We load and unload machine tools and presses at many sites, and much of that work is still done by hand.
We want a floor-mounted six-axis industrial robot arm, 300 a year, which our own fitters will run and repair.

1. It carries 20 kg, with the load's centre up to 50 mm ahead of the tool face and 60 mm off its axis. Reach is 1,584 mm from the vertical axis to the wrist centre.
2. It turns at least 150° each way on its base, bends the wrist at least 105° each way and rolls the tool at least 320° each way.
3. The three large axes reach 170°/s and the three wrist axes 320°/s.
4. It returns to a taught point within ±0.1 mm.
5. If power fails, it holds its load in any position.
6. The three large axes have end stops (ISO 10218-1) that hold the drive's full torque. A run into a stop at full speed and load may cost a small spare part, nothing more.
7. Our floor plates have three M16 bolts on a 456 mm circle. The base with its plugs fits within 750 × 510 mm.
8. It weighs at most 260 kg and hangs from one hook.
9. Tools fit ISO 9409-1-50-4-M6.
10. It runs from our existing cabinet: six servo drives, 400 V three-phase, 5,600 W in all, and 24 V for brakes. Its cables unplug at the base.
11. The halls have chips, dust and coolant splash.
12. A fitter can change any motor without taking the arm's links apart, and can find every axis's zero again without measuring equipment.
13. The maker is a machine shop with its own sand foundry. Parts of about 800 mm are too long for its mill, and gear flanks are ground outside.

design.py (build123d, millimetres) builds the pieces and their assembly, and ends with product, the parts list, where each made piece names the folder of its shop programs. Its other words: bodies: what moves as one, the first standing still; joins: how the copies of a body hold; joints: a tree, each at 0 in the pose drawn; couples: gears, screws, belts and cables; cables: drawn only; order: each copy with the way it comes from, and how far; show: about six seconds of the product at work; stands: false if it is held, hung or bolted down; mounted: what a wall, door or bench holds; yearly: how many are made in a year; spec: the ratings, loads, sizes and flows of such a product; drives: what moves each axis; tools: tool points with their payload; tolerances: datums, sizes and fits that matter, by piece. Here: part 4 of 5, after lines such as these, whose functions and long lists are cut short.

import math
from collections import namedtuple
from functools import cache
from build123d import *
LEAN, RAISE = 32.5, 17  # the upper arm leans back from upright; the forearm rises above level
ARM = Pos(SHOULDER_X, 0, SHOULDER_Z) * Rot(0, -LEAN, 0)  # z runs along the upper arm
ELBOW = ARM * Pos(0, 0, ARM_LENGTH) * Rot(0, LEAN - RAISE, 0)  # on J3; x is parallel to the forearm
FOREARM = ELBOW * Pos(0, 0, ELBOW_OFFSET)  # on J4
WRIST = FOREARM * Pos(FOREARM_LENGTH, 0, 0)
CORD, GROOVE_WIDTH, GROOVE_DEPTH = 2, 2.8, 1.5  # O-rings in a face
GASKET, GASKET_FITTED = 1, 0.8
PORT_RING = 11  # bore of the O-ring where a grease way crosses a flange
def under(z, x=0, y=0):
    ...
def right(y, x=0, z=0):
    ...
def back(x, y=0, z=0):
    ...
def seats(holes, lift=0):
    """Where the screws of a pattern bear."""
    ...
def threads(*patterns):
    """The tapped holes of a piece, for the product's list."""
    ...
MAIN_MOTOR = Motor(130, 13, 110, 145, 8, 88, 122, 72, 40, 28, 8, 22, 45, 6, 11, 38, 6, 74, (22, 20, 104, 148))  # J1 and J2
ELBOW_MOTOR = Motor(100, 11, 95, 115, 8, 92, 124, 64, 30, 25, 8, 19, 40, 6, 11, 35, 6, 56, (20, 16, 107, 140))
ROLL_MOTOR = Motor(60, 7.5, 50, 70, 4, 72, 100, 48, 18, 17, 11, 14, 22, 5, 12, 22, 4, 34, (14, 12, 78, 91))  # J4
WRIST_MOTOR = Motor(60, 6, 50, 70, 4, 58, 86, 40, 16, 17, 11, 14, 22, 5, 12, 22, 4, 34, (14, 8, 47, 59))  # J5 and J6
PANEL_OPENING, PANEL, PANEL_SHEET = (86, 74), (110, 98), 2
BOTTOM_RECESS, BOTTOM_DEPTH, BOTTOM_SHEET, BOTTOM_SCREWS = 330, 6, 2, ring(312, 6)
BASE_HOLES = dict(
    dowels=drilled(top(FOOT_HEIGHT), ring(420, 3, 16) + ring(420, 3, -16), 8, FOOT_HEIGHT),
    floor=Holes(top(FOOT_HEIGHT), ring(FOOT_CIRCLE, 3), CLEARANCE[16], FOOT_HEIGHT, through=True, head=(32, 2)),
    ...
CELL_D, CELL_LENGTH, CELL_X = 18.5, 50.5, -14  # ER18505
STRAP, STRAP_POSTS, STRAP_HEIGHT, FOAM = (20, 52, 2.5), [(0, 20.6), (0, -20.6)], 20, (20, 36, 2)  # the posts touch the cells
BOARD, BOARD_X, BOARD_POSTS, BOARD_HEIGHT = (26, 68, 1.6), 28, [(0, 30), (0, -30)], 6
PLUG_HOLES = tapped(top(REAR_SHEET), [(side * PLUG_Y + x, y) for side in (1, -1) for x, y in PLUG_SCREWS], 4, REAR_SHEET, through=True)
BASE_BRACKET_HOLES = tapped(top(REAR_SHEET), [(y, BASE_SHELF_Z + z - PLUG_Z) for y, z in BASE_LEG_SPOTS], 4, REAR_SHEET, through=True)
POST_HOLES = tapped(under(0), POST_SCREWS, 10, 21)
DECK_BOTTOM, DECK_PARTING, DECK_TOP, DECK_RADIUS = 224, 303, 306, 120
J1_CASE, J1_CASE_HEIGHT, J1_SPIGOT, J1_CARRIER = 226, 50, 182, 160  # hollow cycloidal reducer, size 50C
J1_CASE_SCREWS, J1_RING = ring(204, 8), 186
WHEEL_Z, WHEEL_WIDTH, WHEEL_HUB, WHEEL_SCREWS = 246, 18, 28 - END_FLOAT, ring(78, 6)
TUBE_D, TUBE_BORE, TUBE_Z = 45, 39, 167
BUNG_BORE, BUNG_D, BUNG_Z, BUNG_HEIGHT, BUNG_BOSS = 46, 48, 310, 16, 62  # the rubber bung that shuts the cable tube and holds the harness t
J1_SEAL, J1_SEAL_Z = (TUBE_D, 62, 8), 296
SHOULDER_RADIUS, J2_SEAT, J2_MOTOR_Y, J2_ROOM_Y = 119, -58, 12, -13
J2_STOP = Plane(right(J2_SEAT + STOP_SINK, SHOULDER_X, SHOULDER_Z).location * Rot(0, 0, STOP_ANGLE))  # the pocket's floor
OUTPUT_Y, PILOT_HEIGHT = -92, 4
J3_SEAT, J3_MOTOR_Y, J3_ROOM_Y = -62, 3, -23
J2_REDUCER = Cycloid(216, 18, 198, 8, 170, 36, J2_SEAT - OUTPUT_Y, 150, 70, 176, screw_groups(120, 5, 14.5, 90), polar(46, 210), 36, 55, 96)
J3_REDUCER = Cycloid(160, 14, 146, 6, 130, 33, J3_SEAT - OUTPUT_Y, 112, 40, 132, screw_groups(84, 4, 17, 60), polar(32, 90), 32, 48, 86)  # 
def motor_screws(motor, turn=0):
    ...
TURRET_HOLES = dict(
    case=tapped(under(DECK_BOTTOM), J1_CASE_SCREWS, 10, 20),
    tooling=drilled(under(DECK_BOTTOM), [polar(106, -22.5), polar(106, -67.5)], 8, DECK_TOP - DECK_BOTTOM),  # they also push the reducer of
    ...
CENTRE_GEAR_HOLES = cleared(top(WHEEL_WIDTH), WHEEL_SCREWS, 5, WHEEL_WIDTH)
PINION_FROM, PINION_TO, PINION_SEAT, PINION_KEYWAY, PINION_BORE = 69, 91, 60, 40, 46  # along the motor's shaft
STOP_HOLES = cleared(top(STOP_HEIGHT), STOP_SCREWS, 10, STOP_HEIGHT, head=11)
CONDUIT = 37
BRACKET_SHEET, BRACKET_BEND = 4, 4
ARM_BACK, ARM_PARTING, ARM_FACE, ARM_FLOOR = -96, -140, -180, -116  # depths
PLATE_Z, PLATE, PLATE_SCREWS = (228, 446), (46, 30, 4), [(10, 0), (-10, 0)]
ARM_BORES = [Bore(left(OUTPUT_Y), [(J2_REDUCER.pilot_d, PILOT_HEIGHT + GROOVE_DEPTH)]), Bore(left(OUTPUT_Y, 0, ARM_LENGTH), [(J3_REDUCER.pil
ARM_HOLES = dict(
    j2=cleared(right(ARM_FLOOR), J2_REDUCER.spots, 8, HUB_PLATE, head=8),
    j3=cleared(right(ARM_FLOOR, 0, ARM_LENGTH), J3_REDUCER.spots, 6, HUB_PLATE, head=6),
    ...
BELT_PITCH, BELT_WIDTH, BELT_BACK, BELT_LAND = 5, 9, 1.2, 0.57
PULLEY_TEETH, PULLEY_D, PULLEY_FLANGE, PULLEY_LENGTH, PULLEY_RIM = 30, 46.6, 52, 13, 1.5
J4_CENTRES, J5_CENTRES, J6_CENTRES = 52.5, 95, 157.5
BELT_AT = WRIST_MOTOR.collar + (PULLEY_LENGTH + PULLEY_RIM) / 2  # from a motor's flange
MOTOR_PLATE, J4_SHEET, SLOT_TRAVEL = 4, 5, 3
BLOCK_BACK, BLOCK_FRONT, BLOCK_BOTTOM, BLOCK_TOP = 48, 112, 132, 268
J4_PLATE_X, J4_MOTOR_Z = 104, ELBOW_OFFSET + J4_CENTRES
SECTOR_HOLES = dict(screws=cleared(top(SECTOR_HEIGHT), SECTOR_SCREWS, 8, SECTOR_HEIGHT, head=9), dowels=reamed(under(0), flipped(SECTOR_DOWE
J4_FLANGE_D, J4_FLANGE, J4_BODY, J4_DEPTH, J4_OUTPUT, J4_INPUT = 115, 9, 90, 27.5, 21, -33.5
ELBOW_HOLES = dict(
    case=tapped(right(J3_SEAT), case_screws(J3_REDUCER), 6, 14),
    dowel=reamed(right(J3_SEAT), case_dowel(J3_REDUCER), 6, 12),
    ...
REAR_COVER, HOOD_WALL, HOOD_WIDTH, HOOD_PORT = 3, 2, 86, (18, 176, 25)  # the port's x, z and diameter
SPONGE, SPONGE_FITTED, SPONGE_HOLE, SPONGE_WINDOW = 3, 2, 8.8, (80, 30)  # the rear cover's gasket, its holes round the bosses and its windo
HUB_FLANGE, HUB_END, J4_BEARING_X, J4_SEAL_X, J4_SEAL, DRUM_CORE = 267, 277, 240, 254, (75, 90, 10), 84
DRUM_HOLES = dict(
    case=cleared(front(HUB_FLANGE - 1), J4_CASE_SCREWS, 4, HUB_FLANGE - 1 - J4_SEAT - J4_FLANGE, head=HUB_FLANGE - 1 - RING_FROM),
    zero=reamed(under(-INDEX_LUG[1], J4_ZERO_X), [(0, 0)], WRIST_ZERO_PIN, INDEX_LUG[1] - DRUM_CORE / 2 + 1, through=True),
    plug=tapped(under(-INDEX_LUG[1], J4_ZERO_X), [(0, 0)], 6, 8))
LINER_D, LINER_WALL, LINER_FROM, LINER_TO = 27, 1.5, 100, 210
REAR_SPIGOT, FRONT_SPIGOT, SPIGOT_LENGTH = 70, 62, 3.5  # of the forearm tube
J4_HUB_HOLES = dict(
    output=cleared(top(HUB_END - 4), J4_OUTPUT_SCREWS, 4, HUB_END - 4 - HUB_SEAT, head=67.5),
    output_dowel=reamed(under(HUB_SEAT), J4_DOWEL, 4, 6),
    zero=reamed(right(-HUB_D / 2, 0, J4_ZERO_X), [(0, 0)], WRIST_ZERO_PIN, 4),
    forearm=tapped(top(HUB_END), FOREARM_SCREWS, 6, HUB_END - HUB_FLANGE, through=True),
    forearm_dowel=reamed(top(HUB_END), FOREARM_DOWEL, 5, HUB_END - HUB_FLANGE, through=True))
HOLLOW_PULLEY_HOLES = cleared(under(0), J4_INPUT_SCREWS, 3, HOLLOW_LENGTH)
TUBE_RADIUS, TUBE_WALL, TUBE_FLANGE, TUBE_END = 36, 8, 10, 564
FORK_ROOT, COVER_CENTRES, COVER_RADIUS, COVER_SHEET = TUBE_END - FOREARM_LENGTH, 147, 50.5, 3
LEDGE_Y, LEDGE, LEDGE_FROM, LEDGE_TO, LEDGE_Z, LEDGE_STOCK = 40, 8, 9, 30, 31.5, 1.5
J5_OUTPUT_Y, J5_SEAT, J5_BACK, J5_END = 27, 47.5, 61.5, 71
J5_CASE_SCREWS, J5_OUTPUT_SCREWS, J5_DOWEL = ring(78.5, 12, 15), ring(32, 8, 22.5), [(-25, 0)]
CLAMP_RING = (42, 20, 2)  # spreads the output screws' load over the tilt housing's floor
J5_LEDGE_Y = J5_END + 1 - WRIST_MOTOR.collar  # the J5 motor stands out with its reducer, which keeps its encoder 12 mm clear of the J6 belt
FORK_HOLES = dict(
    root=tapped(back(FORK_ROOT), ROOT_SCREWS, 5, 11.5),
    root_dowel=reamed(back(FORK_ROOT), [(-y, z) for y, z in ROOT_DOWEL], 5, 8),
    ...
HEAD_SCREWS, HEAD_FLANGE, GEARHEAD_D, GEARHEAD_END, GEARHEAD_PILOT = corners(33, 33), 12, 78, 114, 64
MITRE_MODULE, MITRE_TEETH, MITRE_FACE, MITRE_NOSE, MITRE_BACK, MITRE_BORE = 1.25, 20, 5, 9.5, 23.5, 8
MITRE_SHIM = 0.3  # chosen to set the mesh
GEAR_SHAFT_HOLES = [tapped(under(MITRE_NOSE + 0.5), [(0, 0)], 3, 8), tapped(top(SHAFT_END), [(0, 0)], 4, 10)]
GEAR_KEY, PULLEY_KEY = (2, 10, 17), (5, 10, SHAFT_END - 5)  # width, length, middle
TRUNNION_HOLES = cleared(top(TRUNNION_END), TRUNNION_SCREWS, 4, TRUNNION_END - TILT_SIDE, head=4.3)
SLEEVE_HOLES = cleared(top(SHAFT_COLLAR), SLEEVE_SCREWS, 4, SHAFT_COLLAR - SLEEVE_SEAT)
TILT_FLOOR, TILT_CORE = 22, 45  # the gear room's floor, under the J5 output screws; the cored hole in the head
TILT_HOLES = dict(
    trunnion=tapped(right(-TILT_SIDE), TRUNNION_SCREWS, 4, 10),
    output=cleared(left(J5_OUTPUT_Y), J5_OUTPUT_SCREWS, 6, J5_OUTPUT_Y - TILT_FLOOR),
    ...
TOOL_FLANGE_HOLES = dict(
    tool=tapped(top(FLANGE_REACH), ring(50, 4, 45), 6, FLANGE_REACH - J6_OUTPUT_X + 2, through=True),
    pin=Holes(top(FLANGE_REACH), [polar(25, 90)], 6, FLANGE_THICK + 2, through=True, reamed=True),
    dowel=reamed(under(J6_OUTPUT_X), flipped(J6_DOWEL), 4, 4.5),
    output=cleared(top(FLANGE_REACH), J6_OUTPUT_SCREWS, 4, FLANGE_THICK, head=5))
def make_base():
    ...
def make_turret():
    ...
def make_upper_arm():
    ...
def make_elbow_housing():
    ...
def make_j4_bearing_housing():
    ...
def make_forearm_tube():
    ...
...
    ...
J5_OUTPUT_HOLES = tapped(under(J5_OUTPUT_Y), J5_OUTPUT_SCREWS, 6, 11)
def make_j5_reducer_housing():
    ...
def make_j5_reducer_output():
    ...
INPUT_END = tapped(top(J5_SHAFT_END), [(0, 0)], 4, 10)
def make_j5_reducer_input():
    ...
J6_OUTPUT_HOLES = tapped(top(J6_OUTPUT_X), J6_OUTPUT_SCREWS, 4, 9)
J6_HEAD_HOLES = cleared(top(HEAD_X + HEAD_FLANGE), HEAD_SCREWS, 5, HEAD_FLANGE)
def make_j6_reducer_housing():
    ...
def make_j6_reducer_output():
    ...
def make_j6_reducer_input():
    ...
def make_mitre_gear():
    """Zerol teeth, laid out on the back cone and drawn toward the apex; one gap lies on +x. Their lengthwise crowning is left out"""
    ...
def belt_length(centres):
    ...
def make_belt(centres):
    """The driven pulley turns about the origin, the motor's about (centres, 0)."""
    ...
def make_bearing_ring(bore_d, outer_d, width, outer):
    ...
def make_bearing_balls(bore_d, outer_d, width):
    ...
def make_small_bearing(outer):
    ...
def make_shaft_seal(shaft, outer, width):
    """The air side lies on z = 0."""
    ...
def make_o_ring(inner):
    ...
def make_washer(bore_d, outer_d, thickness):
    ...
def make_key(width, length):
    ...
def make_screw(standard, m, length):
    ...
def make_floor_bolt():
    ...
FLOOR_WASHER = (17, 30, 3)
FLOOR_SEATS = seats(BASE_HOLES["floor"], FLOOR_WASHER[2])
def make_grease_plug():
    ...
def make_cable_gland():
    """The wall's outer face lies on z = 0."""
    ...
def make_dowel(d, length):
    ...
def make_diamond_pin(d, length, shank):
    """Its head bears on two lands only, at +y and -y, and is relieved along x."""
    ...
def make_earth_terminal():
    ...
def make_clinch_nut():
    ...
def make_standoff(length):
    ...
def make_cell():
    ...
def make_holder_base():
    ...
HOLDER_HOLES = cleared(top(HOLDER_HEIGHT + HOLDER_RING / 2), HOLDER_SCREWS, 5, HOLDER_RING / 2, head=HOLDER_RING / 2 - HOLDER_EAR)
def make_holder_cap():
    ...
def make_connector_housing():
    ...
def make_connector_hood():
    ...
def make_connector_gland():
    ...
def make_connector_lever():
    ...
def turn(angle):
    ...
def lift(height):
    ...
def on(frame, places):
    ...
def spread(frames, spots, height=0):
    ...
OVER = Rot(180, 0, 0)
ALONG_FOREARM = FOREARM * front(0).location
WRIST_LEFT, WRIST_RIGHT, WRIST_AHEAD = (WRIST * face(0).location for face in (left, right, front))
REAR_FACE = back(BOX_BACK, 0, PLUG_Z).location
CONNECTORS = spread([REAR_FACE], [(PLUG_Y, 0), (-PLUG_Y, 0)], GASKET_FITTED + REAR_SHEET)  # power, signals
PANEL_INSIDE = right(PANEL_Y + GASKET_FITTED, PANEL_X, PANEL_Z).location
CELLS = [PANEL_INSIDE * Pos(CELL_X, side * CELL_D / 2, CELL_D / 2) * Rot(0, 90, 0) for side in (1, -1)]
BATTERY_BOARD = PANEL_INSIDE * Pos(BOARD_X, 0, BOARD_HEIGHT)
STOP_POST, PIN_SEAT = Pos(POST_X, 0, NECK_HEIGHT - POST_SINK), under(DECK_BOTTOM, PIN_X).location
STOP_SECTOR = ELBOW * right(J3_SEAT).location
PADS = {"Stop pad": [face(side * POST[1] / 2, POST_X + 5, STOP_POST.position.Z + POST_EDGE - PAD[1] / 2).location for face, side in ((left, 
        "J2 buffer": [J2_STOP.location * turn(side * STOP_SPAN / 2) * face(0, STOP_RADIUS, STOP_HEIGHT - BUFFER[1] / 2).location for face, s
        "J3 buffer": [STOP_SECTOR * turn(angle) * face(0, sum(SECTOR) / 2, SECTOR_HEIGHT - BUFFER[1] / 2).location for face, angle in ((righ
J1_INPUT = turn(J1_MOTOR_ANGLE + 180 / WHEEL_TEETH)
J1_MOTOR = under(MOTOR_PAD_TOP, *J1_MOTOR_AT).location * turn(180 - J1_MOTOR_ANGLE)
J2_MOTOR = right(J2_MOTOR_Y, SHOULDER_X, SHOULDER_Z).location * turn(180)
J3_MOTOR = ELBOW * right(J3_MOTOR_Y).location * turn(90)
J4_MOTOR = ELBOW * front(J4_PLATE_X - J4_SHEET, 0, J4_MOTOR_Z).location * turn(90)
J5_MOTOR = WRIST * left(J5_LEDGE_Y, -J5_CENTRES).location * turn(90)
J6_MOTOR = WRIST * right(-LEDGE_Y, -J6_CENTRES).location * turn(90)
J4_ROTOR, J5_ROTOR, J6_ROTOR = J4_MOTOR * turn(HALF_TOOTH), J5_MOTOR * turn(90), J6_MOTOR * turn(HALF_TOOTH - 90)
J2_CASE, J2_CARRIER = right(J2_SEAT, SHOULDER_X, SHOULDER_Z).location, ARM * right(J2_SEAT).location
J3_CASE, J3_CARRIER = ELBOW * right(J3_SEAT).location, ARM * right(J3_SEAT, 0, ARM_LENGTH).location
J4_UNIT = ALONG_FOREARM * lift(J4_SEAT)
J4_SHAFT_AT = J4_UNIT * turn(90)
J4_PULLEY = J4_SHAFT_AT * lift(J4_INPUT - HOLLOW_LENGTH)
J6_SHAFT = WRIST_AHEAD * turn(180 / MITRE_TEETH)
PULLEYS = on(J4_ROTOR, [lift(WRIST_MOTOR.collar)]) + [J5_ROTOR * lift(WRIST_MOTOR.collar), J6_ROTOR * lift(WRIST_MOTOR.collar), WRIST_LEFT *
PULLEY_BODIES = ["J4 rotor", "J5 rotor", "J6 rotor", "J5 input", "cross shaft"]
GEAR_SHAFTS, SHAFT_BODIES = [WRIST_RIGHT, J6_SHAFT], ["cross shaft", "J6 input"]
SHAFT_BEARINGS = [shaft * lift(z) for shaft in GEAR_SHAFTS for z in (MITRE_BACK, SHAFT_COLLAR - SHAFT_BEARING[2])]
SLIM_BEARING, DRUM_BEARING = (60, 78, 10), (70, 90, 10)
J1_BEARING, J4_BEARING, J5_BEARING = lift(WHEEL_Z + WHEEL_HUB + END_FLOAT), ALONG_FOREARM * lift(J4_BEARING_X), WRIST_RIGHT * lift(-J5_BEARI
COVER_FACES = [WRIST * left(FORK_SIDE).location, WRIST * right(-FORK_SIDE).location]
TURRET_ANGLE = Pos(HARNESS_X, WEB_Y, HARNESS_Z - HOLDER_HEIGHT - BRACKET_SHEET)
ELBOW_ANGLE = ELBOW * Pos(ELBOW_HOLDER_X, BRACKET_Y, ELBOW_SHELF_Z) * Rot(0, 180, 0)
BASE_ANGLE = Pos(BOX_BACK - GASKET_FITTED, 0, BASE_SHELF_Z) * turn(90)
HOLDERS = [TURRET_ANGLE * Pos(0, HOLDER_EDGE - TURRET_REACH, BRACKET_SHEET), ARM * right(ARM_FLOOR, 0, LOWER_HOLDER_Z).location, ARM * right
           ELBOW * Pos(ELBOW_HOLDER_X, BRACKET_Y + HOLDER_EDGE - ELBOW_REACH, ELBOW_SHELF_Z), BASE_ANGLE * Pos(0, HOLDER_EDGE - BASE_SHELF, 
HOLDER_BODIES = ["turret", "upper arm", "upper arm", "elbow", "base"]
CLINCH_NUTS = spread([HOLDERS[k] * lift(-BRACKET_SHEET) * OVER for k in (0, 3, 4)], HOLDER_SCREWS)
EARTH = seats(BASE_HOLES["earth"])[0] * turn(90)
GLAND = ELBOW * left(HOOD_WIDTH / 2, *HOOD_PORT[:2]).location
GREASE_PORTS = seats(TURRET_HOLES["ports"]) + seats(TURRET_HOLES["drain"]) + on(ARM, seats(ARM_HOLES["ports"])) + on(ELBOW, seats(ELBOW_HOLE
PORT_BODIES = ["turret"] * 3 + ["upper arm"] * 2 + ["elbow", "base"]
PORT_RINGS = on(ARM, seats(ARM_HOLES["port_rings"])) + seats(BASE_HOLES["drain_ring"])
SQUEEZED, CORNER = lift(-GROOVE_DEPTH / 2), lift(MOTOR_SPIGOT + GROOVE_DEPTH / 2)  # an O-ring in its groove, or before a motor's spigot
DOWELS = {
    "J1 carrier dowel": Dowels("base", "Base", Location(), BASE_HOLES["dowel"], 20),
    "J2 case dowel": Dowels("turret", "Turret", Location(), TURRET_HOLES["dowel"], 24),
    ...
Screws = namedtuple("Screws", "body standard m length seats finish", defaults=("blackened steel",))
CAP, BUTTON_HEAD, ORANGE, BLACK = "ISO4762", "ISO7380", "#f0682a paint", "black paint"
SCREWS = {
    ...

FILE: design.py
    "Bottom screw": Screws("base", BUTTON_HEAD, 5, 12, seats(BASE_HOLES["bottom"], BOTTOM_SHEET)),
    "Post screw": Screws("base", CAP, 10, 45, seats(BASE_HOLES["post"])),
    "J1 carrier screw": Screws("base", CAP, 10, 45, seats(BASE_HOLES["carrier"])),
    "J1 case screw": Screws("turret", CAP, 10, 55, seats(J1_CASE_HOLES)),
    "J1 motor screw": Screws("turret", CAP, 8, 25, seats(TURRET_HOLES["j1_motor"], MAIN_MOTOR.flange)),
    "Centre gear screw, thread lock": Screws("J1 input", CAP, 5, 25, on(J1_INPUT * lift(WHEEL_Z), seats(CENTRE_GEAR_HOLES))),
    "Pinion screw, thread lock": Screws("J1 rotor", CAP, 6, 30, [J1_MOTOR * lift(PINION_SEAT)]),
    "J2 case screw": Screws("turret", CAP, 8, 35, seats(TURRET_HOLES["j2_case"], J2_REDUCER.flange), ORANGE),
    "J2 motor screw": Screws("turret", CAP, 8, 25, seats(TURRET_HOLES["j2_motor"], MAIN_MOTOR.flange)),
    "J2 input screw, thread lock": Screws("J2 rotor", CAP, 6, 30, [J2_MOTOR * lift(MAIN_MOTOR.shaft + END_SCREW_GRIP)]),
    "J2 stop screw": Screws("turret", CAP, 10, 35, on(J2_STOP.location, seats(STOP_HOLES)), ORANGE),
    "Turret bracket screw, thread lock": Screws("turret", BUTTON_HEAD, 6, 12, seats(TURRET_HOLES["bracket"], BRACKET_SHEET)),
    "Turret holder screw": Screws("turret", CAP, 5, 55, on(HOLDERS[0], seats(HOLDER_HOLES))),
    "J2 output screw": Screws("upper arm", CAP, 8, 30, on(ARM, seats(ARM_HOLES["j2"])), ORANGE),
    "J3 output screw": Screws("upper arm", CAP, 6, 30, on(ARM, seats(ARM_HOLES["j3"])), ORANGE),
    "Arm holder screw": Screws("upper arm", CAP, 5, 55, on(HOLDERS[1], seats(HOLDER_HOLES)) + on(HOLDERS[2], seats(HOLDER_HOLES))),
    "Arm plate screw": Screws("upper arm", BUTTON_HEAD, 5, 12, on(ARM, seats(ARM_HOLES["plates"], PLATE[2]))),
    "J3 case screw": Screws("elbow", CAP, 6, 25, on(ELBOW, seats(ELBOW_HOLES["case"], J3_REDUCER.flange)), ORANGE),
    "J3 motor screw": Screws("elbow", CAP, 8, 25, on(ELBOW, seats(ELBOW_HOLES["motor"], ELBOW_MOTOR.flange))),
    "J3 input screw, thread lock": Screws("J3 rotor", CAP, 6, 30, [J3_MOTOR * lift(ELBOW_MOTOR.shaft + END_SCREW_GRIP)]),
    "J3 stop screw": Screws("elbow", CAP, 8, 30, on(STOP_SECTOR, seats(SECTOR_HOLES["screws"]))),
    "Elbow bracket screw, thread lock": Screws("elbow", BUTTON_HEAD, 5, 12, on(ELBOW, seats(ELBOW_HOLES["bracket"], BRACKET_SHEET))),
    "Elbow holder screw": Screws("elbow", CAP, 5, 55, on(HOLDERS[3], seats(HOLDER_HOLES))),
    "Elbow cover screw": Screws("elbow", BUTTON_HEAD, 4, 12, on(ELBOW, seats(ELBOW_HOLES["cover"], SPONGE_FITTED + REAR_COVER))),
    "J4 case screw": Screws("elbow", CAP, 4, 50, on(FOREARM, seats(DRUM_HOLES["case"]))),
    "Zero hole screw, thread lock": Screws("elbow", "ISO4026", 6, 6, on(FOREARM, seats(DRUM_HOLES["plug"], -0.5))),
    "J4 plate screw, thread lock": Screws("elbow", CAP, 4, 12, on(ELBOW, seats(ELBOW_HOLES["plate"], J4_SHEET))),
    "J4 motor screw": Screws("elbow", CAP, 4, 12, spread([J4_MOTOR * OVER], motor_screws(ROLL_MOTOR), ROLL_MOTOR.flange)),
    "Hollow pulley screw, thread lock": Screws("J4 input", CAP, 3, 25, on(J4_PULLEY, seats(HOLLOW_PULLEY_HOLES))),
    "J4 output screw": Screws("forearm", CAP, 4, 25, on(ALONG_FOREARM, seats(J4_HUB_HOLES["output"]))),
    "Forearm screw": Screws("forearm", CAP, 6, 20, on(ALONG_FOREARM, seats(J4_HUB_HOLES["forearm"], TUBE_FLANGE)), ORANGE),
    "Wrist root screw": Screws("forearm", CAP, 5, 20, on(WRIST, seats(FORK_HOLES["root"], TUBE_FLANGE)), ORANGE),
    "J5 case screw": Screws("forearm", CAP, 3, 25, on(WRIST, seats(FORK_HOLES["reducer"], J5_BACK - J5_SEAT))),
    "J5 plate screw, thread lock": Screws("forearm", CAP, 4, 12, on(WRIST, seats(FORK_HOLES["j5_plate"], MOTOR_PLATE))),
    "J6 plate screw, thread lock": Screws("forearm", CAP, 4, 12, on(WRIST, seats(FORK_HOLES["j6_plate"], MOTOR_PLATE))),
    "J5 motor screw": Screws("forearm", CAP, 4, 10, spread([J5_MOTOR * OVER], motor_screws(WRIST_MOTOR), WRIST_MOTOR.flange)),
    "J6 motor screw": Screws("forearm", CAP, 4, 10, spread([J6_MOTOR * OVER], motor_screws(WRIST_MOTOR), WRIST_MOTOR.flange)),
    "Left cover screw, thread lock": Screws("forearm", BUTTON_HEAD, 3, 10, on(WRIST, seats(FORK_HOLES["left_cover"], GASKET_FITTED + COVER_SHEET))),
    "Right cover screw, thread lock": Screws("forearm", BUTTON_HEAD, 3, 10, on(WRIST, seats(FORK_HOLES["right_cover"], GASKET_FITTED + COVER_SHEET))),
    "J5 output screw": Screws("tilt", CAP, 6, 16, spread([WRIST_RIGHT], J5_OUTPUT_SCREWS, CLAMP_RING[2] - TILT_FLOOR)),
    "Grease screw, thread lock": Screws("tilt", "ISO4026", 6, 6, on(WRIST, seats(TILT_HOLES["fill"], -1))),
    "Trunnion screw": Screws("tilt", CAP, 4, 20, on(WRIST_RIGHT, seats(TRUNNION_HOLES))),
    "Sleeve screw": Screws("tilt", CAP, 4, 12, on(WRIST_AHEAD, seats(SLEEVE_HOLES))),
    "J6 case screw": Screws("tilt", CAP, 5, 20, on(WRIST_AHEAD, seats(J6_HEAD_HOLES)), ORANGE),
    "Tool flange screw": Screws("flange", CAP, 4, 16, on(WRIST_AHEAD, seats(TOOL_FLANGE_HOLES["output"]))),
    "Disc screw, thread lock": Screws(None, "ISO10642", 4, 12, [place * lift(PULLEY_LENGTH + PULLEY_RIM) for place in PULLEYS]),
    "Mitre gear screw, thread lock": Screws(None, CAP, 3, 8, [place * lift(MITRE_NOSE - 0.8) * OVER for place in GEAR_SHAFTS]),
}


def fitted(name):
    screws = SCREWS[name]
    return [(seat, make_screw(screws.standard, screws.m, screws.length)) for seat in screws.seats]


def pressed(name):
    dowels = DOWELS[name]
    holes = dowels.holes
    pin = make_diamond_pin(holes.d, dowels.length, holes.depth) if dowels.diamond else make_dowel(holes.d, dowels.length)
    return [(dowels.frame * seat * turn(math.degrees(math.atan2(y, x))), pin) for seat, (x, y) in zip(seats(holes, -holes.depth), holes.spots)]


if __name__ == "__main__":
    pad, pulley, disc, gear_shaft, mitre_gear = make_stop_pad(), make_pulley(), make_pulley_disc(), make_gear_shaft(), make_mitre_gear()
    housing, hood, gland, lever = make_connector_housing(), make_connector_hood(), make_connector_gland(), make_connector_lever()
    holder_base, holder_cap, grease_plug, clinch_nut, cell = make_holder_base(), make_holder_cap(), make_grease_plug(), make_clinch_nut(), make_cell()
    j2_buffer, j3_buffer = make_j2_buffer(), make_j3_buffer()
    gasket, arm_plate, wrist_plate = make_wrist_gasket(), make_arm_plate(), make_wrist_motor_plate()
    long_standoff, short_standoff = make_standoff(PANEL_SHEET + STRAP_HEIGHT), make_standoff(PANEL_SHEET + BOARD_HEIGHT)
    gear_key, pulley_key = make_key(*GEAR_KEY[:2]), make_key(*PULLEY_KEY[:2])
    assembly = Compound(children=[
        Location() * make_base(),  # Base-1
        REAR_FACE * make_connector_gasket(),  # Connector gasket-1
        REAR_FACE * lift(GASKET_FITTED) * make_connector_plate(),  # Connector plate-1
        CONNECTORS[0] * housing,  # Power connector housing-1
        CONNECTORS[0] * hood,  # Power connector hood-1
        CONNECTORS[0] * gland,  # Power connector gland-1
        *[CONNECTORS[0] * turn(angle) * lever for angle in (0, 180)],  # Power connector lever
        CONNECTORS[1] * housing,  # Signal connector housing-1
        CONNECTORS[1] * hood,  # Signal connector hood-1
        CONNECTORS[1] * gland,  # Signal connector gland-1
        *[CONNECTORS[1] * turn(angle) * lever for angle in (0, 180)],  # Signal connector lever
        BASE_ANGLE * make_base_bracket(),  # Base bracket-1
        EARTH * make_earth_terminal(),  # Earth terminal-1
        PANEL_INSIDE * lift(GASKET_FITTED - GASKET) * make_panel_gasket(),  # Panel gasket-1
        PANEL_INSIDE * lift(-PANEL_SHEET) * make_battery_panel(),  # Battery panel-1
        *[place * long_standoff for place in spread([PANEL_INSIDE], STRAP_SPOTS, -PANEL_SHEET)],  # Strap standoff
        *[place * short_standoff for place in spread([PANEL_INSIDE], BOARD_SPOTS, -PANEL_SHEET)],  # Board standoff
        *[place * cell for place in CELLS],  # Backup cell
        PANEL_INSIDE * Pos(CELL_X, 0, STRAP_HEIGHT - FOAM[2]) * make_battery_foam(),  # Battery foam-1
        PANEL_INSIDE * Pos(CELL_X, 0, STRAP_HEIGHT) * make_battery_strap(),  # Battery strap-1
        BATTERY_BOARD * make_battery_board(),  # Battery board-1
        under(BOTTOM_DEPTH).location * make_bottom_cover(),  # Bottom cover-1
        *[place * OVER * make_washer(*FLOOR_WASHER) for place in FLOOR_SEATS],  # Floor washer
        *[place * make_floor_bolt() for place in FLOOR_SEATS],  # Floor bolt
        STOP_POST * make_stop_post(),  # Stop post-1
        *[place * pad for place in PADS["Stop pad"]],  # Stop pad

        Location() * make_j1_reducer_carrier(),  # J1 reducer carrier-1
        Location() * make_j1_reducer_case(),  # J1 reducer case-1
        J1_INPUT * make_j1_reducer_input(),  # J1 reducer input-1
        lift(TUBE_Z) * make_cable_tube(),  # Cable tube-1
        J1_INPUT * lift(WHEEL_Z) * make_centre_gear(),  # Centre gear-1
        lift(DECK_BOTTOM) * SQUEEZED * make_o_ring(J1_RING),  # J1 case O-ring-1
        J1_BEARING * make_bearing_ring(*SLIM_BEARING, True),  # J1 bearing outer ring-1
        J1_BEARING * make_bearing_ring(*SLIM_BEARING, False),  # J1 bearing inner ring-1
        J1_BEARING * make_bearing_balls(*SLIM_BEARING),  # J1 bearing balls-1
        under(J1_SEAL_Z).location * make_shaft_seal(*J1_SEAL),  # J1 shaft seal-1
        Location() * make_turret(),  # Turret-1
        PIN_SEAT * make_stop_pin(),  # Stop pin-1
        lift(BUNG_Z) * make_harness_bung(),  # Harness bung-1
        J1_MOTOR * make_motor_stator(MAIN_MOTOR),  # J1 motor stator-1
        J1_MOTOR * make_motor_rotor(MAIN_MOTOR),  # J1 motor rotor-1
        J1_MOTOR * make_motor_brake(MAIN_MOTOR),  # J1 motor brake-1
        J1_MOTOR * make_motor_encoder(MAIN_MOTOR),  # J1 motor encoder-1
        J1_MOTOR * make_pinion(),  # Pinion-1
        *[place * CORNER * make_o_ring(MAIN_MOTOR.spigot - 2 * CORD) for place in (J1_MOTOR, J2_MOTOR)],  # Main motor O-ring

        J2_CASE * make_cycloid_case(J2_REDUCER),  # J2 reducer case-1
        J2_CARRIER * make_cycloid_carrier(J2_REDUCER, J2_SEAT - J2_MOTOR_Y + J2_REDUCER.hub),  # J2 reducer carrier-1
        J2_MOTOR * make_cycloid_input_gear(J2_REDUCER, MAIN_MOTOR),  # J2 reducer input gear-1
        J2_CASE * OVER * SQUEEZED * make_o_ring(J2_REDUCER.case_ring),  # J2 case O-ring-1
        ARM * ARM_BORES[0].face.location * lift(-PILOT_HEIGHT) * SQUEEZED * make_o_ring(J2_REDUCER.pilot_d - 2 * CORD),  # J2 output O-ring-1
        J2_MOTOR * make_motor_stator(MAIN_MOTOR),  # J2 motor stator-1
        J2_MOTOR * make_motor_rotor(MAIN_MOTOR),  # J2 motor rotor-1
        J2_MOTOR * make_motor_brake(MAIN_MOTOR),  # J2 motor brake-1
        J2_MOTOR * make_motor_encoder(MAIN_MOTOR),  # J2 motor encoder-1
        J2_STOP.location * make_j2_stop_block(),  # J2 stop block-1
        *[place * j2_buffer for place in PADS["J2 buffer"]],  # J2 buffer
        TURRET_ANGLE * make_turret_bracket(),  # Turret bracket-1
        ARM * make_upper_arm(),  # Upper arm-1
        *[seat * SQUEEZED * make_o_ring(PORT_RING) for seat in PORT_RINGS],  # Port O-ring
        *[ARM * right(ARM_FACE, 0, z).location * arm_plate for z in PLATE_Z],  # Arm plate
        *[place * holder_base for place in HOLDERS],  # Conduit holder base
        *[place * holder_cap for place in HOLDERS],  # Conduit holder cap
        *[place * clinch_nut for place in CLINCH_NUTS],  # Clinch nut
        *[place * make_washer(10.2, 14, 1) for place in GREASE_PORTS],  # Sealing ring
        *[place * lift(1) * grease_plug for place in GREASE_PORTS],  # Grease plug

        ELBOW * make_elbow_housing(),  # Elbow housing-1
        J3_CASE * make_cycloid_case(J3_REDUCER),  # J3 reducer case-1

        J3_CARRIER * make_cycloid_carrier(J3_REDUCER, J3_SEAT - J3_MOTOR_Y + J3_REDUCER.hub),  # J3 reducer carrier-1
        J3_MOTOR * make_cycloid_input_gear(J3_REDUCER, ELBOW_MOTOR),  # J3 reducer input gear-1
        J3_CASE * OVER * SQUEEZED * make_o_ring(J3_REDUCER.case_ring),  # J3 case O-ring-1
        ARM * ARM_BORES[1].face.location * lift(-PILOT_HEIGHT) * SQUEEZED * make_o_ring(J3_REDUCER.pilot_d - 2 * CORD),  # J3 output O-ring-1
        J3_MOTOR * make_motor_stator(ELBOW_MOTOR),  # J3 motor stator-1
        J3_MOTOR * make_motor_rotor(ELBOW_MOTOR),  # J3 motor rotor-1
        J3_MOTOR * make_motor_brake(ELBOW_MOTOR),  # J3 motor brake-1
        J3_MOTOR * make_motor_encoder(ELBOW_MOTOR),  # J3 motor encoder-1
        J3_MOTOR * CORNER * make_o_ring(ELBOW_MOTOR.spigot - 2 * CORD),  # J3 motor O-ring-1
        STOP_SECTOR * make_j3_stop_block(),  # J3 stop block-1
        *[place * j3_buffer for place in PADS["J3 buffer"]],  # J3 buffer
        ELBOW_ANGLE * make_elbow_bracket(),  # Elbow bracket-1
        ELBOW * back(BLOCK_BACK).location * make_elbow_gasket(),  # Elbow gasket-1
        ELBOW * make_elbow_cover(),  # Elbow cover-1
        GLAND * make_cable_gland(),  # Cable gland-1

        J4_MOTOR * make_motor_stator(ROLL_MOTOR),  # J4 motor stator-1
        J4_ROTOR * make_motor_rotor(ROLL_MOTOR),  # J4 motor rotor-1
        J4_MOTOR * make_motor_brake(ROLL_MOTOR),  # J4 motor brake-1
        J4_MOTOR * make_motor_encoder(ROLL_MOTOR),  # J4 motor encoder-1
        J4_MOTOR * turn(-90) * make_j4_motor_plate(),  # J4 motor plate-1
        ALONG_FOREARM * turn(90) * lift(J4_PLATE_X - J4_SHEET + BELT_AT) * make_belt(J4_CENTRES),  # J4 belt-1
        J4_PULLEY * make_hollow_pulley(),  # Hollow pulley-1
        J4_UNIT * make_j4_reducer_housing(),  # J4 reducer housing-1
        J4_UNIT * make_j4_reducer_output(),  # J4 reducer output-1
        J4_SHAFT_AT * make_j4_reducer_input(),  # J4 reducer input-1
        FOREARM * make_j4_bearing_housing(),  # J4 bearing housing-1
        J4_BEARING * make_bearing_ring(*DRUM_BEARING, True),  # J4 bearing outer ring-1
        J4_BEARING * make_bearing_ring(*DRUM_BEARING, False),  # J4 bearing inner ring-1
        J4_BEARING * make_bearing_balls(*DRUM_BEARING),  # J4 bearing balls-1
        FOREARM * back(J4_SEAL_X + J4_SEAL[2]).location * make_shaft_seal(*J4_SEAL),  # J4 shaft seal-1
        ALONG_FOREARM * make_j4_hub(),  # J4 hub-1
        ALONG_FOREARM * lift(LINER_FROM) * make_liner(),  # Cable liner-1
        FOREARM * make_forearm_tube(),  # Forearm tube-1

        WRIST * make_wrist_fork(),  # Wrist fork-1
        WRIST_AHEAD * lift(FORK_ROOT + SPIGOT_LENGTH) * make_cable_grip(),  # Cable grip-1
        J5_MOTOR * make_motor_stator(WRIST_MOTOR),  # J5 motor stator-1
        J5_ROTOR * make_motor_rotor(WRIST_MOTOR),  # J5 motor rotor-1
        J5_MOTOR * make_motor_brake(WRIST_MOTOR),  # J5 motor brake-1
        J5_MOTOR * make_motor_encoder(WRIST_MOTOR),  # J5 motor encoder-1
        J6_MOTOR * make_motor_stator(WRIST_MOTOR),  # J6 motor stator-1
        J6_ROTOR * make_motor_rotor(WRIST_MOTOR),  # J6 motor rotor-1
        J6_MOTOR * make_motor_brake(WRIST_MOTOR),  # J6 motor brake-1
        J6_MOTOR * make_motor_encoder(WRIST_MOTOR),  # J6 motor encoder-1
        *[place * wrist_plate for place in (J5_MOTOR * turn(90), J6_MOTOR * turn(-90))],  # Wrist motor plate
        *[place * pulley for place in PULLEYS],  # Pulley
        *[place * lift(PULLEY_LENGTH) * disc for place in PULLEYS],  # Pulley disc
        WRIST_LEFT * turn(180) * lift(J5_LEDGE_Y + BELT_AT) * make_belt(J5_CENTRES),  # J5 belt-1
        WRIST_RIGHT * turn(180) * lift(LEDGE_Y + BELT_AT) * make_belt(J6_CENTRES),  # J6 belt-1
        WRIST_LEFT * make_j5_reducer_housing(),  # J5 reducer housing-1
        WRIST_LEFT * make_j5_reducer_output(),  # J5 reducer output-1
        WRIST_LEFT * make_j5_reducer_input(),  # J5 reducer input-1
        J5_BEARING * make_bearing_ring(*SLIM_BEARING, True),  # J5 bearing outer ring-1
        J5_BEARING * make_bearing_ring(*SLIM_BEARING, False),  # J5 bearing inner ring-1
        J5_BEARING * make_bearing_balls(*SLIM_BEARING),  # J5 bearing balls-1
        *[place * gasket for place in COVER_FACES],  # Wrist gasket
        COVER_FACES[0] * lift(GASKET_FITTED) * make_dished_cover(),  # Dished cover-1
        COVER_FACES[1] * lift(GASKET_FITTED) * make_wrist_cover(),  # Wrist cover-1

        WRIST * make_tilt_housing(),  # Tilt housing-1
        WRIST_RIGHT * lift(-TILT_FLOOR) * make_clamp_ring(),  # Clamp ring-1
        WRIST_RIGHT * make_trunnion(),  # Trunnion-1
        WRIST_AHEAD * make_bearing_sleeve(),  # Bearing sleeve-1
        *[place * make_small_bearing(True) for place in SHAFT_BEARINGS],  # Shaft bearing outer ring
        *[place * make_small_bearing(False) for place in SHAFT_BEARINGS],  # Shaft bearing inner ring
        *[place * gear_shaft for place in GEAR_SHAFTS],  # Gear shaft
        *[place * key_floor(MITRE_BORE, GEAR_KEY[0], GEAR_KEY[2]).location * gear_key for place in GEAR_SHAFTS],  # Gear key
        *[place * key_floor(WRIST_MOTOR.shaft_d, PULLEY_KEY[0], PULLEY_KEY[2]).location * pulley_key for place in GEAR_SHAFTS],  # Pulley key
        *[place * lift(MITRE_BACK - MITRE_SHIM) * make_washer(MITRE_BORE + 0.1, 14, MITRE_SHIM) for place in GEAR_SHAFTS],  # Mitre gear shim
        *[place * mitre_gear for place in GEAR_SHAFTS],  # Mitre gear
        *[place * lift(MITRE_NOSE) * OVER * make_washer(3.2, 9, 0.8) for place in GEAR_SHAFTS],  # Mitre gear washer
        WRIST_AHEAD * make_j6_reducer_housing(),  # J6 reducer housing-1
        WRIST_AHEAD * make_j6_reducer_output(),  # J6 reducer output-1
        J6_SHAFT * make_j6_reducer_input(),  # J6 reducer input-1
        WRIST_AHEAD * make_tool_flange(),  # Tool flange-1

        *[seat * dowel for seat, dowel in pressed("J1 carrier dowel")],  # J1 carrier dowel
        *[seat * dowel for seat, dowel in pressed("J2 case dowel")],  # J2 case dowel
        *[seat * dowel for seat, dowel in pressed("J2 output dowel")],  # J2 output dowel
        *[seat * dowel for seat, dowel in pressed("J3 output dowel")],  # J3 output dowel
        *[seat * dowel for seat, dowel in pressed("J3 case dowel")],  # J3 case dowel
        *[seat * dowel for seat, dowel in pressed("J3 stop dowel")],  # J3 stop dowel
        *[seat * dowel for seat, dowel in pressed("J4 output dowel")],  # J4 output dowel
        *[seat * dowel for seat, dowel in pressed("Forearm dowel")],  # Forearm dowel
        *[seat * dowel for seat, dowel in pressed("Wrist root dowel")],  # Wrist root dowel
        *[seat * dowel for seat, dowel in pressed("J5 output dowel")],  # J5 output dowel
        *[seat * dowel for seat, dowel in pressed("Tool flange dowel")],  # Tool flange dowel

        *[seat * screw for seat, screw in fitted("Connector plate screw")],  # Connector plate screw
        *[seat * screw for seat, screw in fitted("Connector screw, thread lock")],  # Connector screw, thread lock
        *[seat * screw for seat, screw in fitted("Base bracket screw, thread lock")],  # Base bracket screw, thread lock
        *[seat * screw for seat, screw in fitted("Base holder screw")],  # Base holder screw
        *[seat * screw for seat, screw in fitted("Earth screw")],  # Earth screw
        *[seat * screw for seat, screw in fitted("Blanking screw, thread lock")],  # Blanking screw, thread lock
        *[seat * screw for seat, screw in fitted("Panel screw")],  # Panel screw
        *[seat * screw for seat, screw in fitted("Strap screw")],  # Strap screw
        *[seat * screw for seat, screw in fitted("Board screw")],  # Board screw
        *[seat * screw for seat, screw in fitted("Bottom screw")],  # Bottom screw
        *[seat * screw for seat, screw in fitted("Post screw")],  # Post screw
        *[seat * screw for seat, screw in fitted("J1 carrier screw")],  # J1 carrier screw
        *[seat * screw for seat, screw in fitted("J1 case screw")],  # J1 case screw
        *[seat * screw for seat, screw in fitted("J1 motor screw")],  # J1 motor screw
        *[seat * screw for seat, screw in fitted("Centre gear screw, thread lock")],  # Centre gear screw, thread lock
        *[seat * screw for seat, screw in fitted("Pinion screw, thread lock")],  # Pinion screw, thread lock
        *[seat * screw for seat, screw in fitted("J2 case screw")],  # J2 case screw
        *[seat * screw for seat, screw in fitted("J2 motor screw")],  # J2 motor screw
        *[seat * screw for seat, screw in fitted("J2 input screw, thread lock")],  # J2 input screw, thread lock
        *[seat * screw for seat, screw in fitted("J2 stop screw")],  # J2 stop screw
        *[seat * screw for seat, screw in fitted("Turret bracket screw, thread lock")],  # Turret bracket screw, thread lock
        *[seat * screw for seat, screw in fitted("Turret holder screw")],  # Turret holder screw
        *[seat * screw for seat, screw in fitted("J2 output screw")],  # J2 output screw
        *[seat * screw for seat, screw in fitted("J3 output screw")],  # J3 output screw
        *[seat * screw for seat, screw in fitted("Arm holder screw")],  # Arm holder screw
        *[seat * screw for seat, screw in fitted("Arm plate screw")],  # Arm plate screw
        *[seat * screw for seat, screw in fitted("J3 case screw")],  # J3 case screw
        *[seat * screw for seat, screw in fitted("J3 motor screw")],  # J3 motor screw
        *[seat * screw for seat, screw in fitted("J3 input screw, thread lock")],  # J3 input screw, thread lock
        *[seat * screw for seat, screw in fitted("J3 stop screw")],  # J3 stop screw
        *[seat * screw for seat, screw in fitted("Elbow bracket screw, thread lock")],  # Elbow bracket screw, thread lock
        *[seat * screw for seat, screw in fitted("Elbow holder screw")],  # Elbow holder screw
        *[seat * screw for seat, screw in fitted("Elbow cover screw")],  # Elbow cover screw
        *[seat * screw for seat, screw in fitted("J4 case screw")],  # J4 case screw
        *[seat * screw for seat, screw in fitted("J4 plate screw, thread lock")],  # J4 plate screw, thread lock
        *[seat * screw for seat, screw in fitted("J4 motor screw")],  # J4 motor screw
        *[seat * screw for seat, screw in fitted("Zero hole screw, thread lock")],  # Zero hole screw, thread lock
        *[seat * screw for seat, screw in fitted("Hollow pulley screw, thread lock")],  # Hollow pulley screw, thread lock
        *[seat * screw for seat, screw in fitted("J4 output screw")],  # J4 output screw
        *[seat * screw for seat, screw in fitted("Forearm screw")],  # Forearm screw
        *[seat * screw for seat, screw in fitted("Wrist root screw")],  # Wrist root screw
        *[seat * screw for seat, screw in fitted("J5 case screw")],  # J5 case screw
        *[seat * screw for seat, screw in fitted("J5 plate screw, thread lock")],  # J5 plate screw, thread lock
        *[seat * screw for seat, screw in fitted("J6 plate screw, thread lock")],  # J6 plate screw, thread lock
        *[seat * screw for seat, screw in fitted("J5 motor screw")],  # J5 motor screw
        *[seat * screw for seat, screw in fitted("J6 motor screw")],  # J6 motor screw
        *[seat * screw for seat, screw in fitted("Left cover screw, thread lock")],  # Left cover screw, thread lock
        *[seat * screw for seat, screw in fitted("Right cover screw, thread lock")],  # Right cover screw, thread lock
        *[seat * screw for seat, screw in fitted("J5 output screw")],  # J5 output screw
        *[seat * screw for seat, screw in fitted("Grease screw, thread lock")],  # Grease screw, thread lock
        *[seat * screw for seat, screw in fitted("Trunnion screw")],  # Trunnion screw
        *[seat * screw for seat, screw in fitted("Sleeve screw")],  # Sleeve screw
        *[seat * screw for seat, screw in fitted("J6 case screw")],  # J6 case screw
        *[seat * screw for seat, screw in fitted("Tool flange screw")],  # Tool flange screw
        *[seat * screw for seat, screw in fitted("Disc screw, thread lock")],  # Disc screw, thread lock
        *[seat * screw for seat, screw in fitted("Mitre gear screw, thread lock")],  # Mitre gear screw, thread lock
    ])


# ================================================================ the product
def copies(*names):
    """All copies of these screws, dowels or buffers, or the one copy of another piece."""
    counts = {name: len(s.seats) for name, s in SCREWS.items()} | {name: len(d.holes.spots) for name, d in DOWELS.items()} | {name: len(places) for name, places in PADS.items()}
    return [f"{name}-{k + 1}" for name in names for k in range(counts.get(name, 1))]


def some(name, *numbers):
    return [f"{name}-{k}" for k in numbers]


def point(place):
    return [round(v, 3) for v in place.position]


def way(frame, x, y, z):
    """A direction given in a frame."""
    return [round(v, 6) for v in (frame * Pos(x, y, z)).position - frame.position]


def made(name, material, finish, *holes):
    entry = {"folder": name.lower().replace(" ", "_"), "material": material, "finish": finish}
    return {name: entry | ({"threads": threads(*holes)} if holes else {})}


def unit(prefix, bought, material, **parts):
    """The parts of one bought unit; each is (finish, grams, tapped holes)."""
    return {f"{prefix} {part.replace('_', ' ')}".strip(): {"bought": bought, "material": material, "finish": finish, "grams": grams} | ({"threads": threads(*holes)} if holes else {})
            for part, (finish, grams, *holes) in parts.items()}


def servo(axis, motor, rating, brake, *grams):
    name = f"AC servo motor, {motor.frame} frame, {rating}, with 24 V holding brake {brake} N m and 23-bit absolute encoder"
    name += ", oil seal at the shaft" * (motor.frame > 60)  # these shafts stand in the reducers' grease
    return unit(f"{axis} motor", name, "steel and aluminium", stator=(BLACK, grams[0]), rotor=("bright steel", grams[1], shaft_end(motor)), brake=("zinc steel", grams[2]), encoder=("#2c2e30 plastic", grams[3]))


def slim_bearing(axis, sizes, rating, grams, sealed=False):
    name = "thin section bearing {} x {} x {}, radial, {} kN".format(*sizes, rating) + ", sealed 2RS" * sealed  # the lips aren't drawn
    return unit(f"{axis} bearing", name, "bearing steel", outer_ring=("ground steel", grams[0]), inner_ring=("ground steel", grams[1]), balls=("brass", grams[2]))


def connector(prefix, inserts):
    return unit(prefix, f"heavy-duty connector size 10B, bulkhead housing with two levers and top-entry hood, {inserts}", "aluminium",
                housing=("#85878d paint", 230), hood=("#85878d paint", 240), gland=("nickel", 45), lever=("zinc steel", 25))


def part(name, bought, material, finish, grams, **more):
    return {name: {"bought": bought, "material": material, "finish": finish, "grams": grams, **more}}


def belt(axis, centres):
    length = belt_length(centres)
    return part(f"{axis} belt", f"timing belt round-tooth 5 mm, {BELT_WIDTH} wide, endless, {length} long, {length // BELT_PITCH} teeth", "rubber", "black rubber", round(0.03 * length), flexible=True)


def dowel_pin(name, dowels):
    d, length = dowels.holes.d, dowels.length
    if not dowels.diamond:
        return {name: {"bought": f"ISO2338 {d}x{length}"}}
    return part(name, f"diamond locating pin {d} x {length}, hardened, press-fit shank {dowels.holes.depth} long", "tool steel", "ground steel", round(0.005 * d**2 * length, 1))


def o_ring(name, inner):
    return {name: {"bought": f"ORING {inner}x{CORD}"}}


IRON, ALLOY = "ductile iron", "aluminium A356"
STEEL, GEAR_STEEL, SHEET_STEEL, PLATE_STEEL = "steel C45", "case-hardening steel 16MnCr5", "steel DC01", "mild steel S235"
PIECES = {
    **made("Base", IRON, BLACK, *BASE_HOLES.values()),
    **made("Turret", IRON, ORANGE, *TURRET_HOLES.values()),
    **made("Upper arm", IRON, ORANGE, *ARM_HOLES.values()),
    **made("Elbow housing", ALLOY, ORANGE, *ELBOW_HOLES.values()),
    **made("J4 bearing housing", ALLOY, ORANGE, *DRUM_HOLES.values()),
    **made("Forearm tube", ALLOY, ORANGE),
    **made("Wrist fork", ALLOY, ORANGE, *FORK_HOLES.values()),
    **made("Tilt housing", ALLOY, ORANGE, *TILT_HOLES.values()),
    **made("Connector plate", PLATE_STEEL, BLACK, PLUG_HOLES, BASE_BRACKET_HOLES),
    **made("Connector gasket", "rubber NBR", "black rubber"),
    **made("Battery panel", SHEET_STEEL, BLACK),
    **made("Panel gasket", "rubber NBR", "black rubber"),
    **made("Battery strap", "PA12", "#77797d plastic"),
    **made("Battery foam", "foam", "#303030 foam"),
    **made("Battery board", "FR4", "green plastic"),
    **made("Bottom cover", SHEET_STEEL, BLACK),
    **made("Stop post", STEEL, "blackened steel", POST_HOLES),
    **made("Stop pad", "rubber NBR", "black rubber"),
    **made("Stop pin", STEEL, ORANGE),
    **made("J2 stop block", STEEL, ORANGE),
    **made("J3 stop block", STEEL, ORANGE),
    **made("J2 buffer", "TPU", "#f0682a plastic"),
    **made("J3 buffer", "TPU", "#f0682a plastic"),
    **made("Harness bung", "rubber NBR", "black rubber"),
    **made("Cable tube", STEEL, "bright steel"),
    **made("Centre gear", GEAR_STEEL, "grey steel"),
    **made("Pinion", GEAR_STEEL, "grey steel"),
    **made("Base bracket", PLATE_STEEL, "zinc steel"),
    **made("Turret bracket", PLATE_STEEL, "zinc steel"),
    **made("Elbow bracket", PLATE_STEEL, "zinc steel"),
    **made("Arm plate", "acetal (POM)", "white plastic"),
    **made("Elbow gasket", "foam", "#303030 foam"),
    **made("Elbow cover", "PA12", "#77797d plastic"),
    **made("J4 motor plate", PLATE_STEEL, "zinc steel", motor_holes(J4_SHEET)),
    **made("Wrist motor plate", PLATE_STEEL, "zinc steel", motor_holes(MOTOR_PLATE)),
    **made("J4 hub", "aluminium 7075-T6", "aluminium", *J4_HUB_HOLES.values()),
    **made("Cable liner", "aluminium 6061-T6", "aluminium"),
    **made("Hollow pulley", "aluminium 7075-T6", "aluminium"),
    **made("Pulley", "aluminium 7075-T6", "aluminium"),
    **made("Pulley disc", "aluminium 7075-T6", "aluminium"),
    **made("Trunnion", STEEL, "bright steel"),
    **made("Bearing sleeve", STEEL, "bright steel"),
    **made("Gear shaft", STEEL, "bright steel", *GEAR_SHAFT_HOLES),
    **made("Tool flange", STEEL, "blackened steel", *TOOL_FLANGE_HOLES.values()),
    **made("Wrist cover", "aluminium 5052-H32", "#1e2026 paint"),
    **made("Dished cover", "PA12", "#1e2026 plastic"),
    **made("Clamp ring", "structural steel S355", "blackened steel"),
    **made("Wrist gasket", "rubber NBR", "black rubber"),
    **made("Cable grip", "rubber NBR", "black rubber"),

    **servo("J1", MAIN_MOTOR, "3 kW, 400 V, 9.5 N m, 28 N m peak, 4500 rpm", 16, 7200, 2700, 1400, 400),
    **servo("J2", MAIN_MOTOR, "3 kW, 400 V, 9.5 N m, 28 N m peak, 4500 rpm", 16, 7200, 2700, 1400, 400),
    **servo("J3", ELBOW_MOTOR, "1.5 kW, 400 V, 4.8 N m, 14 N m peak, 4500 rpm", 8, 3700, 1500, 800, 300),
    **servo("J4", ROLL_MOTOR, "400 W, 400 V, 1.27 N m, 3.8 N m peak, 6000 rpm", 1.5, 850, 450, 250, 90),
    **servo("J5", WRIST_MOTOR, "300 W, 400 V, 0.95 N m, 2.9 N m peak, 6000 rpm", 1.3, 680, 380, 220, 60),
    **servo("J6", WRIST_MOTOR, "300 W, 400 V, 0.95 N m, 2.9 N m peak, 6000 rpm", 1.3, 680, 380, 220, 60),
    # The grease in the reducers and gear rooms isn't drawn; the cases and screws that show are painted with the links, not bought so
    # The main bearings of the 50C bear 1,764 N m in working moves and 3,528 N m in an emergency stop. With 20 kg at full reach they carry 880 N m at rest,
    # 1,750 N m when J2 takes 0.45 s to its full speed, which is the controller's ramp there, and 2,690 N m when J2 stops with its peak torque.
    **unit("J1 reducer", "cycloidal reducer, hollow, size 50C, 32.54 to 1, 490 N m, with main bearings", "alloy steel",
           case=(ORANGE, 6700), carrier=("blackened steel", 7000, J1_CARRIER_HOLES), input=("bright steel", 900, J1_INPUT_HOLES)),
    **unit("J2 reducer", "cycloidal reducer, size 100N, 121 to 1, 1000 N m, with main bearings", "alloy steel",
           case=(ORANGE, 4400), carrier=("grey steel", 9100, carrier_holes(J2_REDUCER)), input_gear=("bright steel", 330)),
    **unit("J3 reducer", "cycloidal reducer, size 42N, 105 to 1, 412 N m, with main bearings", "alloy steel",
           case=(ORANGE, 2100), carrier=("grey steel", 4000, carrier_holes(J3_REDUCER)), input_gear=("bright steel", 240)),
    **unit("J4 reducer", "strain wave reducer, hollow unit 25, 80 to 1, 63 N m, bore 29", "alloy steel",
           housing=("grey steel", 1428), output=("bright steel", 420, J4_OUTPUT_HOLES), input=("bright steel", 200, J4_INPUT_HOLES)),
    **unit("J5 reducer", "strain wave reducer, high-torque cup unit 20 with input shaft, 80 to 1, 44 N m", "alloy steel",
           housing=("grey steel", 760), output=("bright steel", 340, J5_OUTPUT_HOLES), input=("bright steel", 150, INPUT_END)),
    **unit("J6 reducer", "strain wave reducer, square-flange gearhead 20, 50 to 1, 25 N m", "alloy steel",
           housing=(ORANGE, 760), output=("bright steel", 430, J6_OUTPUT_HOLES), input=("bright steel", 210)),
    **slim_bearing("J1", SLIM_BEARING, 11.4, (48.6, 42.7, 11.9)),
    **slim_bearing("J4", DRUM_BEARING, 12.1, (62, 55, 15), sealed=True),
    **slim_bearing("J5", SLIM_BEARING, 11.4, (48.6, 42.7, 11.9), sealed=True),
    "Shaft bearing outer ring": {"bought": "BEARING 6901"},  # 6901-2RS, whose lips keep the mitre gears' grease in
    "Shaft bearing inner ring": {"bought": "BEARING 6901"},
    **part("J1 shaft seal", "rotary shaft seal {} x {} x {}, type A, nbr".format(*J1_SEAL), "rubber", "black rubber", 25.1),
    **part("J4 shaft seal", "rotary shaft seal {} x {} x {}, type A, nbr".format(*J4_SEAL), "rubber", "black rubber", 40),
    **o_ring("J1 case O-ring", J1_RING),
    **o_ring("J2 case O-ring", J2_REDUCER.case_ring),
    **o_ring("J2 output O-ring", J2_REDUCER.pilot_d - 2 * CORD),
    **o_ring("J3 case O-ring", J3_REDUCER.case_ring),
    **o_ring("J3 output O-ring", J3_REDUCER.pilot_d - 2 * CORD),
    **o_ring("Port O-ring", PORT_RING),
    **o_ring("Main motor O-ring", MAIN_MOTOR.spigot - 2 * CORD),
    **o_ring("J3 motor O-ring", ELBOW_MOTOR.spigot - 2 * CORD),
    **belt("J4", J4_CENTRES),
    **belt("J5", J5_CENTRES),
    **belt("J6", J6_CENTRES),
    **part("Mitre gear", f"zerol mitre gear, module {MITRE_MODULE}, {MITRE_TEETH} teeth, bore {MITRE_BORE} with keyway, case-hardened and ground", "alloy steel", "grey steel", 24),
    **part("Mitre gear shim", f"shim ring DIN988 {MITRE_BORE} x 14 x {MITRE_SHIM}", "spring steel", "bright steel", 0.25),
    **part("Mitre gear washer", "large or penny washer ISO7093 M3, 9 x 0.8, zinc steel", "mild steel S235", "zinc steel", 0.35),
    **part("Gear key", "parallel key DIN6885 A 2 x 2 x 10, steel C45", STEEL, "bright steel", 0.3),
    **part("Pulley key", "parallel key DIN6885 A 5 x 5 x 10, steel C45", STEEL, "bright steel", 1.7),
    **part("Grease plug", "screw plug DIN908 M10x1, steel, hexagon socket 5", "mild steel S235", ORANGE, 7.3, threads=[{"male": True, "d": 10, "pitch": 1, "from": [0, 0, -1.5], "to": [0, 0, -8]}]),
    **part("Sealing ring", "flat sealing ring DIN 7603 10 x 14 x 1, copper, for M10", "copper", "copper", 0.6),
    # A rib in each holder's bore lies in the conduit's corrugation; it isn't drawn
    **part("Conduit holder base", f"conduit holder for corrugated conduit {CONDUIT} mm outside, lower half", "PA6", "black plastic", 45),
    **part("Conduit holder cap", f"conduit holder for corrugated conduit {CONDUIT} mm outside, upper half", "PA6", "black plastic", 35),
    **part("Cable gland", f"split snap-in cable gland for a {HOOD_PORT[2]} mm hole in a {HOOD_WALL} mm panel, with clamp nut and rubber insert for four cables", "PA6", "black plastic", 9),
    **part("Earth terminal", "bare ring terminal 6 mm2, M6", "copper, tinned", "tin", 2.1),
    **part("Backup cell", "lithium thionyl chloride primary cell ER18505, 3.6 V 4 Ah, sleeved, with leads and plug", "steel", "#7a4fa0 plastic", 30),
    **connector("Power connector", "modules of 20 x 16 A, 500 V and 12 x 10 A, 250 V"),
    **connector("Signal connector", "insert of 42 x 10 A, 250 V"),
    "Clinch nut": {"bought": "CLINCH M5"},
    "Strap standoff": {"bought": f"STANDOFF M3x{PANEL_SHEET + STRAP_HEIGHT}"},
    "Board standoff": {"bought": f"STANDOFF M3x{PANEL_SHEET + BOARD_HEIGHT}"},
    "Floor washer": {"bought": "ISO7089 M16"},
    **part("Floor bolt", "floor anchor with M16 socket head bolt, drawn down to the floor", "alloy steel", "blackened steel", 130),
    **{name: entry for dowels in DOWELS.items() for name, entry in dowel_pin(*dowels).items()},
    **{name: {"bought": f"{s.standard} M{s.m}x{s.length}", "finish": s.finish} for name, s in SCREWS.items()},
}


def motor_case(axis):
    return copies(f"{axis} motor stator", f"{axis} motor brake", f"{axis} motor encoder")


BODIES = {
    "base": [],
    "turret": copies("Turret", "J1 reducer case", "J1 case O-ring", "J1 bearing outer ring", "J1 bearing balls", "J1 shaft seal", "Stop pin", "J2 reducer case", "J2 case O-ring", "J2 stop block", "J2 buffer", "Harness bung", "Turret bracket")
    + motor_case("J1") + motor_case("J2") + some("Main motor O-ring", 1, 2) + some("Clinch nut", 1, 2),
    "upper arm": copies("Upper arm", "J2 reducer carrier", "J2 output O-ring", "J3 reducer carrier", "J3 output O-ring") + some("Arm plate", 1, 2) + some("Port O-ring", 1, 2),
    "elbow": copies("Elbow housing", "J3 reducer case", "J3 case O-ring", "J3 motor O-ring", "J3 stop block", "J3 buffer", "Elbow bracket", "Elbow gasket", "Elbow cover", "Cable gland", "J4 motor plate", "J4 belt", "J4 reducer housing",
                    "J4 bearing housing", "J4 bearing outer ring", "J4 bearing balls", "J4 shaft seal") + motor_case("J3") + motor_case("J4") + some("Clinch nut", 3, 4),
    "forearm": copies("Forearm tube", "J4 reducer output", "J4 bearing inner ring", "J4 hub", "Cable liner", "Cable grip", "Wrist fork", "J5 belt", "J6 belt", "J5 reducer housing", "J5 bearing outer ring", "J5 bearing balls")
    + motor_case("J5") + motor_case("J6") + some("Wrist motor plate", 1, 2) + some("Wrist gasket", 1, 2) + copies("Dished cover", "Wrist cover"),
    "tilt": copies("Tilt housing", "Clamp ring", "J5 reducer output", "J5 bearing inner ring", "Trunnion", "Bearing sleeve", "J6 reducer housing") + some("Shaft bearing outer ring", 1, 2, 3, 4),
    "flange": copies("Tool flange", "J6 reducer output"),
    "J1 input": copies("J1 reducer input", "Centre gear", "J1 bearing inner ring"),
    "J1 rotor": copies("J1 motor rotor", "Pinion"),
    "J2 rotor": copies("J2 motor rotor", "J2 reducer input gear"),
    "J3 rotor": copies("J3 motor rotor", "J3 reducer input gear"),
    "J4 input": copies("J4 reducer input", "Hollow pulley"),
    "J4 rotor": copies("J4 motor rotor"),
    "J5 input": copies("J5 reducer input"),
    "J5 rotor": copies("J5 motor rotor"),
    "J6 input": copies("J6 reducer input") + some("Shaft bearing inner ring", 3, 4),
    "cross shaft": some("Shaft bearing inner ring", 1, 2),
    "J6 rotor": copies("J6 motor rotor"),
}
for names, owners in ((("Pulley", "Pulley disc", "Disc screw, thread lock"), PULLEY_BODIES), (("Conduit holder base", "Conduit holder cap"), HOLDER_BODIES), (("Sealing ring", "Grease plug"), PORT_BODIES),
                      (("Gear shaft", "Gear key", "Pulley key", "Mitre gear shim", "Mitre gear", "Mitre gear washer", "Mitre gear screw, thread lock"), SHAFT_BODIES)):
    for k, owner in enumerate(owners, 1):
        BODIES[owner] += [f"{name}-{k}" for name in names]
for name, fasteners in (SCREWS | DOWELS).items():
    if fasteners.body:
        BODIES[fasteners.body] += copies(name)


def hinge(name, parent, child, place, travel=None):
    """A hinge about the z axis of a place."""
    return {"name": name, "type": "hinge", "on": parent, "moves": child, "at": point(place), "axis": way(place, 0, 0, 1)} | ({"range": list(travel)} if travel else {})


BENT = 90 + LEAN - RAISE  # J3 as drawn, from straight

# The ranges are the controller's. The hard stops of J1 to J3 meet about one degree beyond them; J4 to J6 have none.
# The zeros, which the gauge pins and the key find: J1, J4, J5 and J6 as drawn, J2 with the arm upright, J3 with the forearm square to it.
JOINTS = [
    hinge("J1", "base", "turret", lift(DECK_BOTTOM - J1_CASE_HEIGHT / 2), (-165, 165)),
    hinge("J2", "turret", "upper arm", J2_CASE * OVER, (LEAN - 105, LEAN + 155)),
    hinge("J3", "upper arm", "elbow", J3_CASE * OVER, (-110 - BENT, 175 - BENT)),  # further back, the upper arm would shear the conduit off its bracket
    hinge("J4", "elbow", "forearm", J4_UNIT * lift(J4_FLANGE), (-270, 270)),
    hinge("J5", "forearm", "tilt", WRIST_LEFT, (-120, 120)),
    hinge("J6", "tilt", "flange", WRIST_AHEAD * lift(GEARHEAD_END - 10), (-360, 360)),
    hinge("J1 input", "turret", "J1 input", J1_BEARING),
    hinge("J1 rotor", "turret", "J1 rotor", J1_MOTOR * OVER),
    hinge("J2 rotor", "turret", "J2 rotor", J2_MOTOR * OVER),
    hinge("J3 rotor", "elbow", "J3 rotor", J3_MOTOR * OVER),
    hinge("J4 input", "elbow", "J4 input", J4_UNIT),
    hinge("J4 rotor", "elbow", "J4 rotor", J4_MOTOR),
    hinge("J5 input", "forearm", "J5 input", WRIST_LEFT * lift(J5_BACK - 3)),
    hinge("J5 rotor", "forearm", "J5 rotor", J5_MOTOR),
    hinge("J6 input", "tilt", "J6 input", SHAFT_BEARINGS[3]),
    hinge("cross shaft", "tilt", "cross shaft", SHAFT_BEARINGS[1]),
    hinge("J6 rotor", "forearm", "J6 rotor", J6_MOTOR),
]
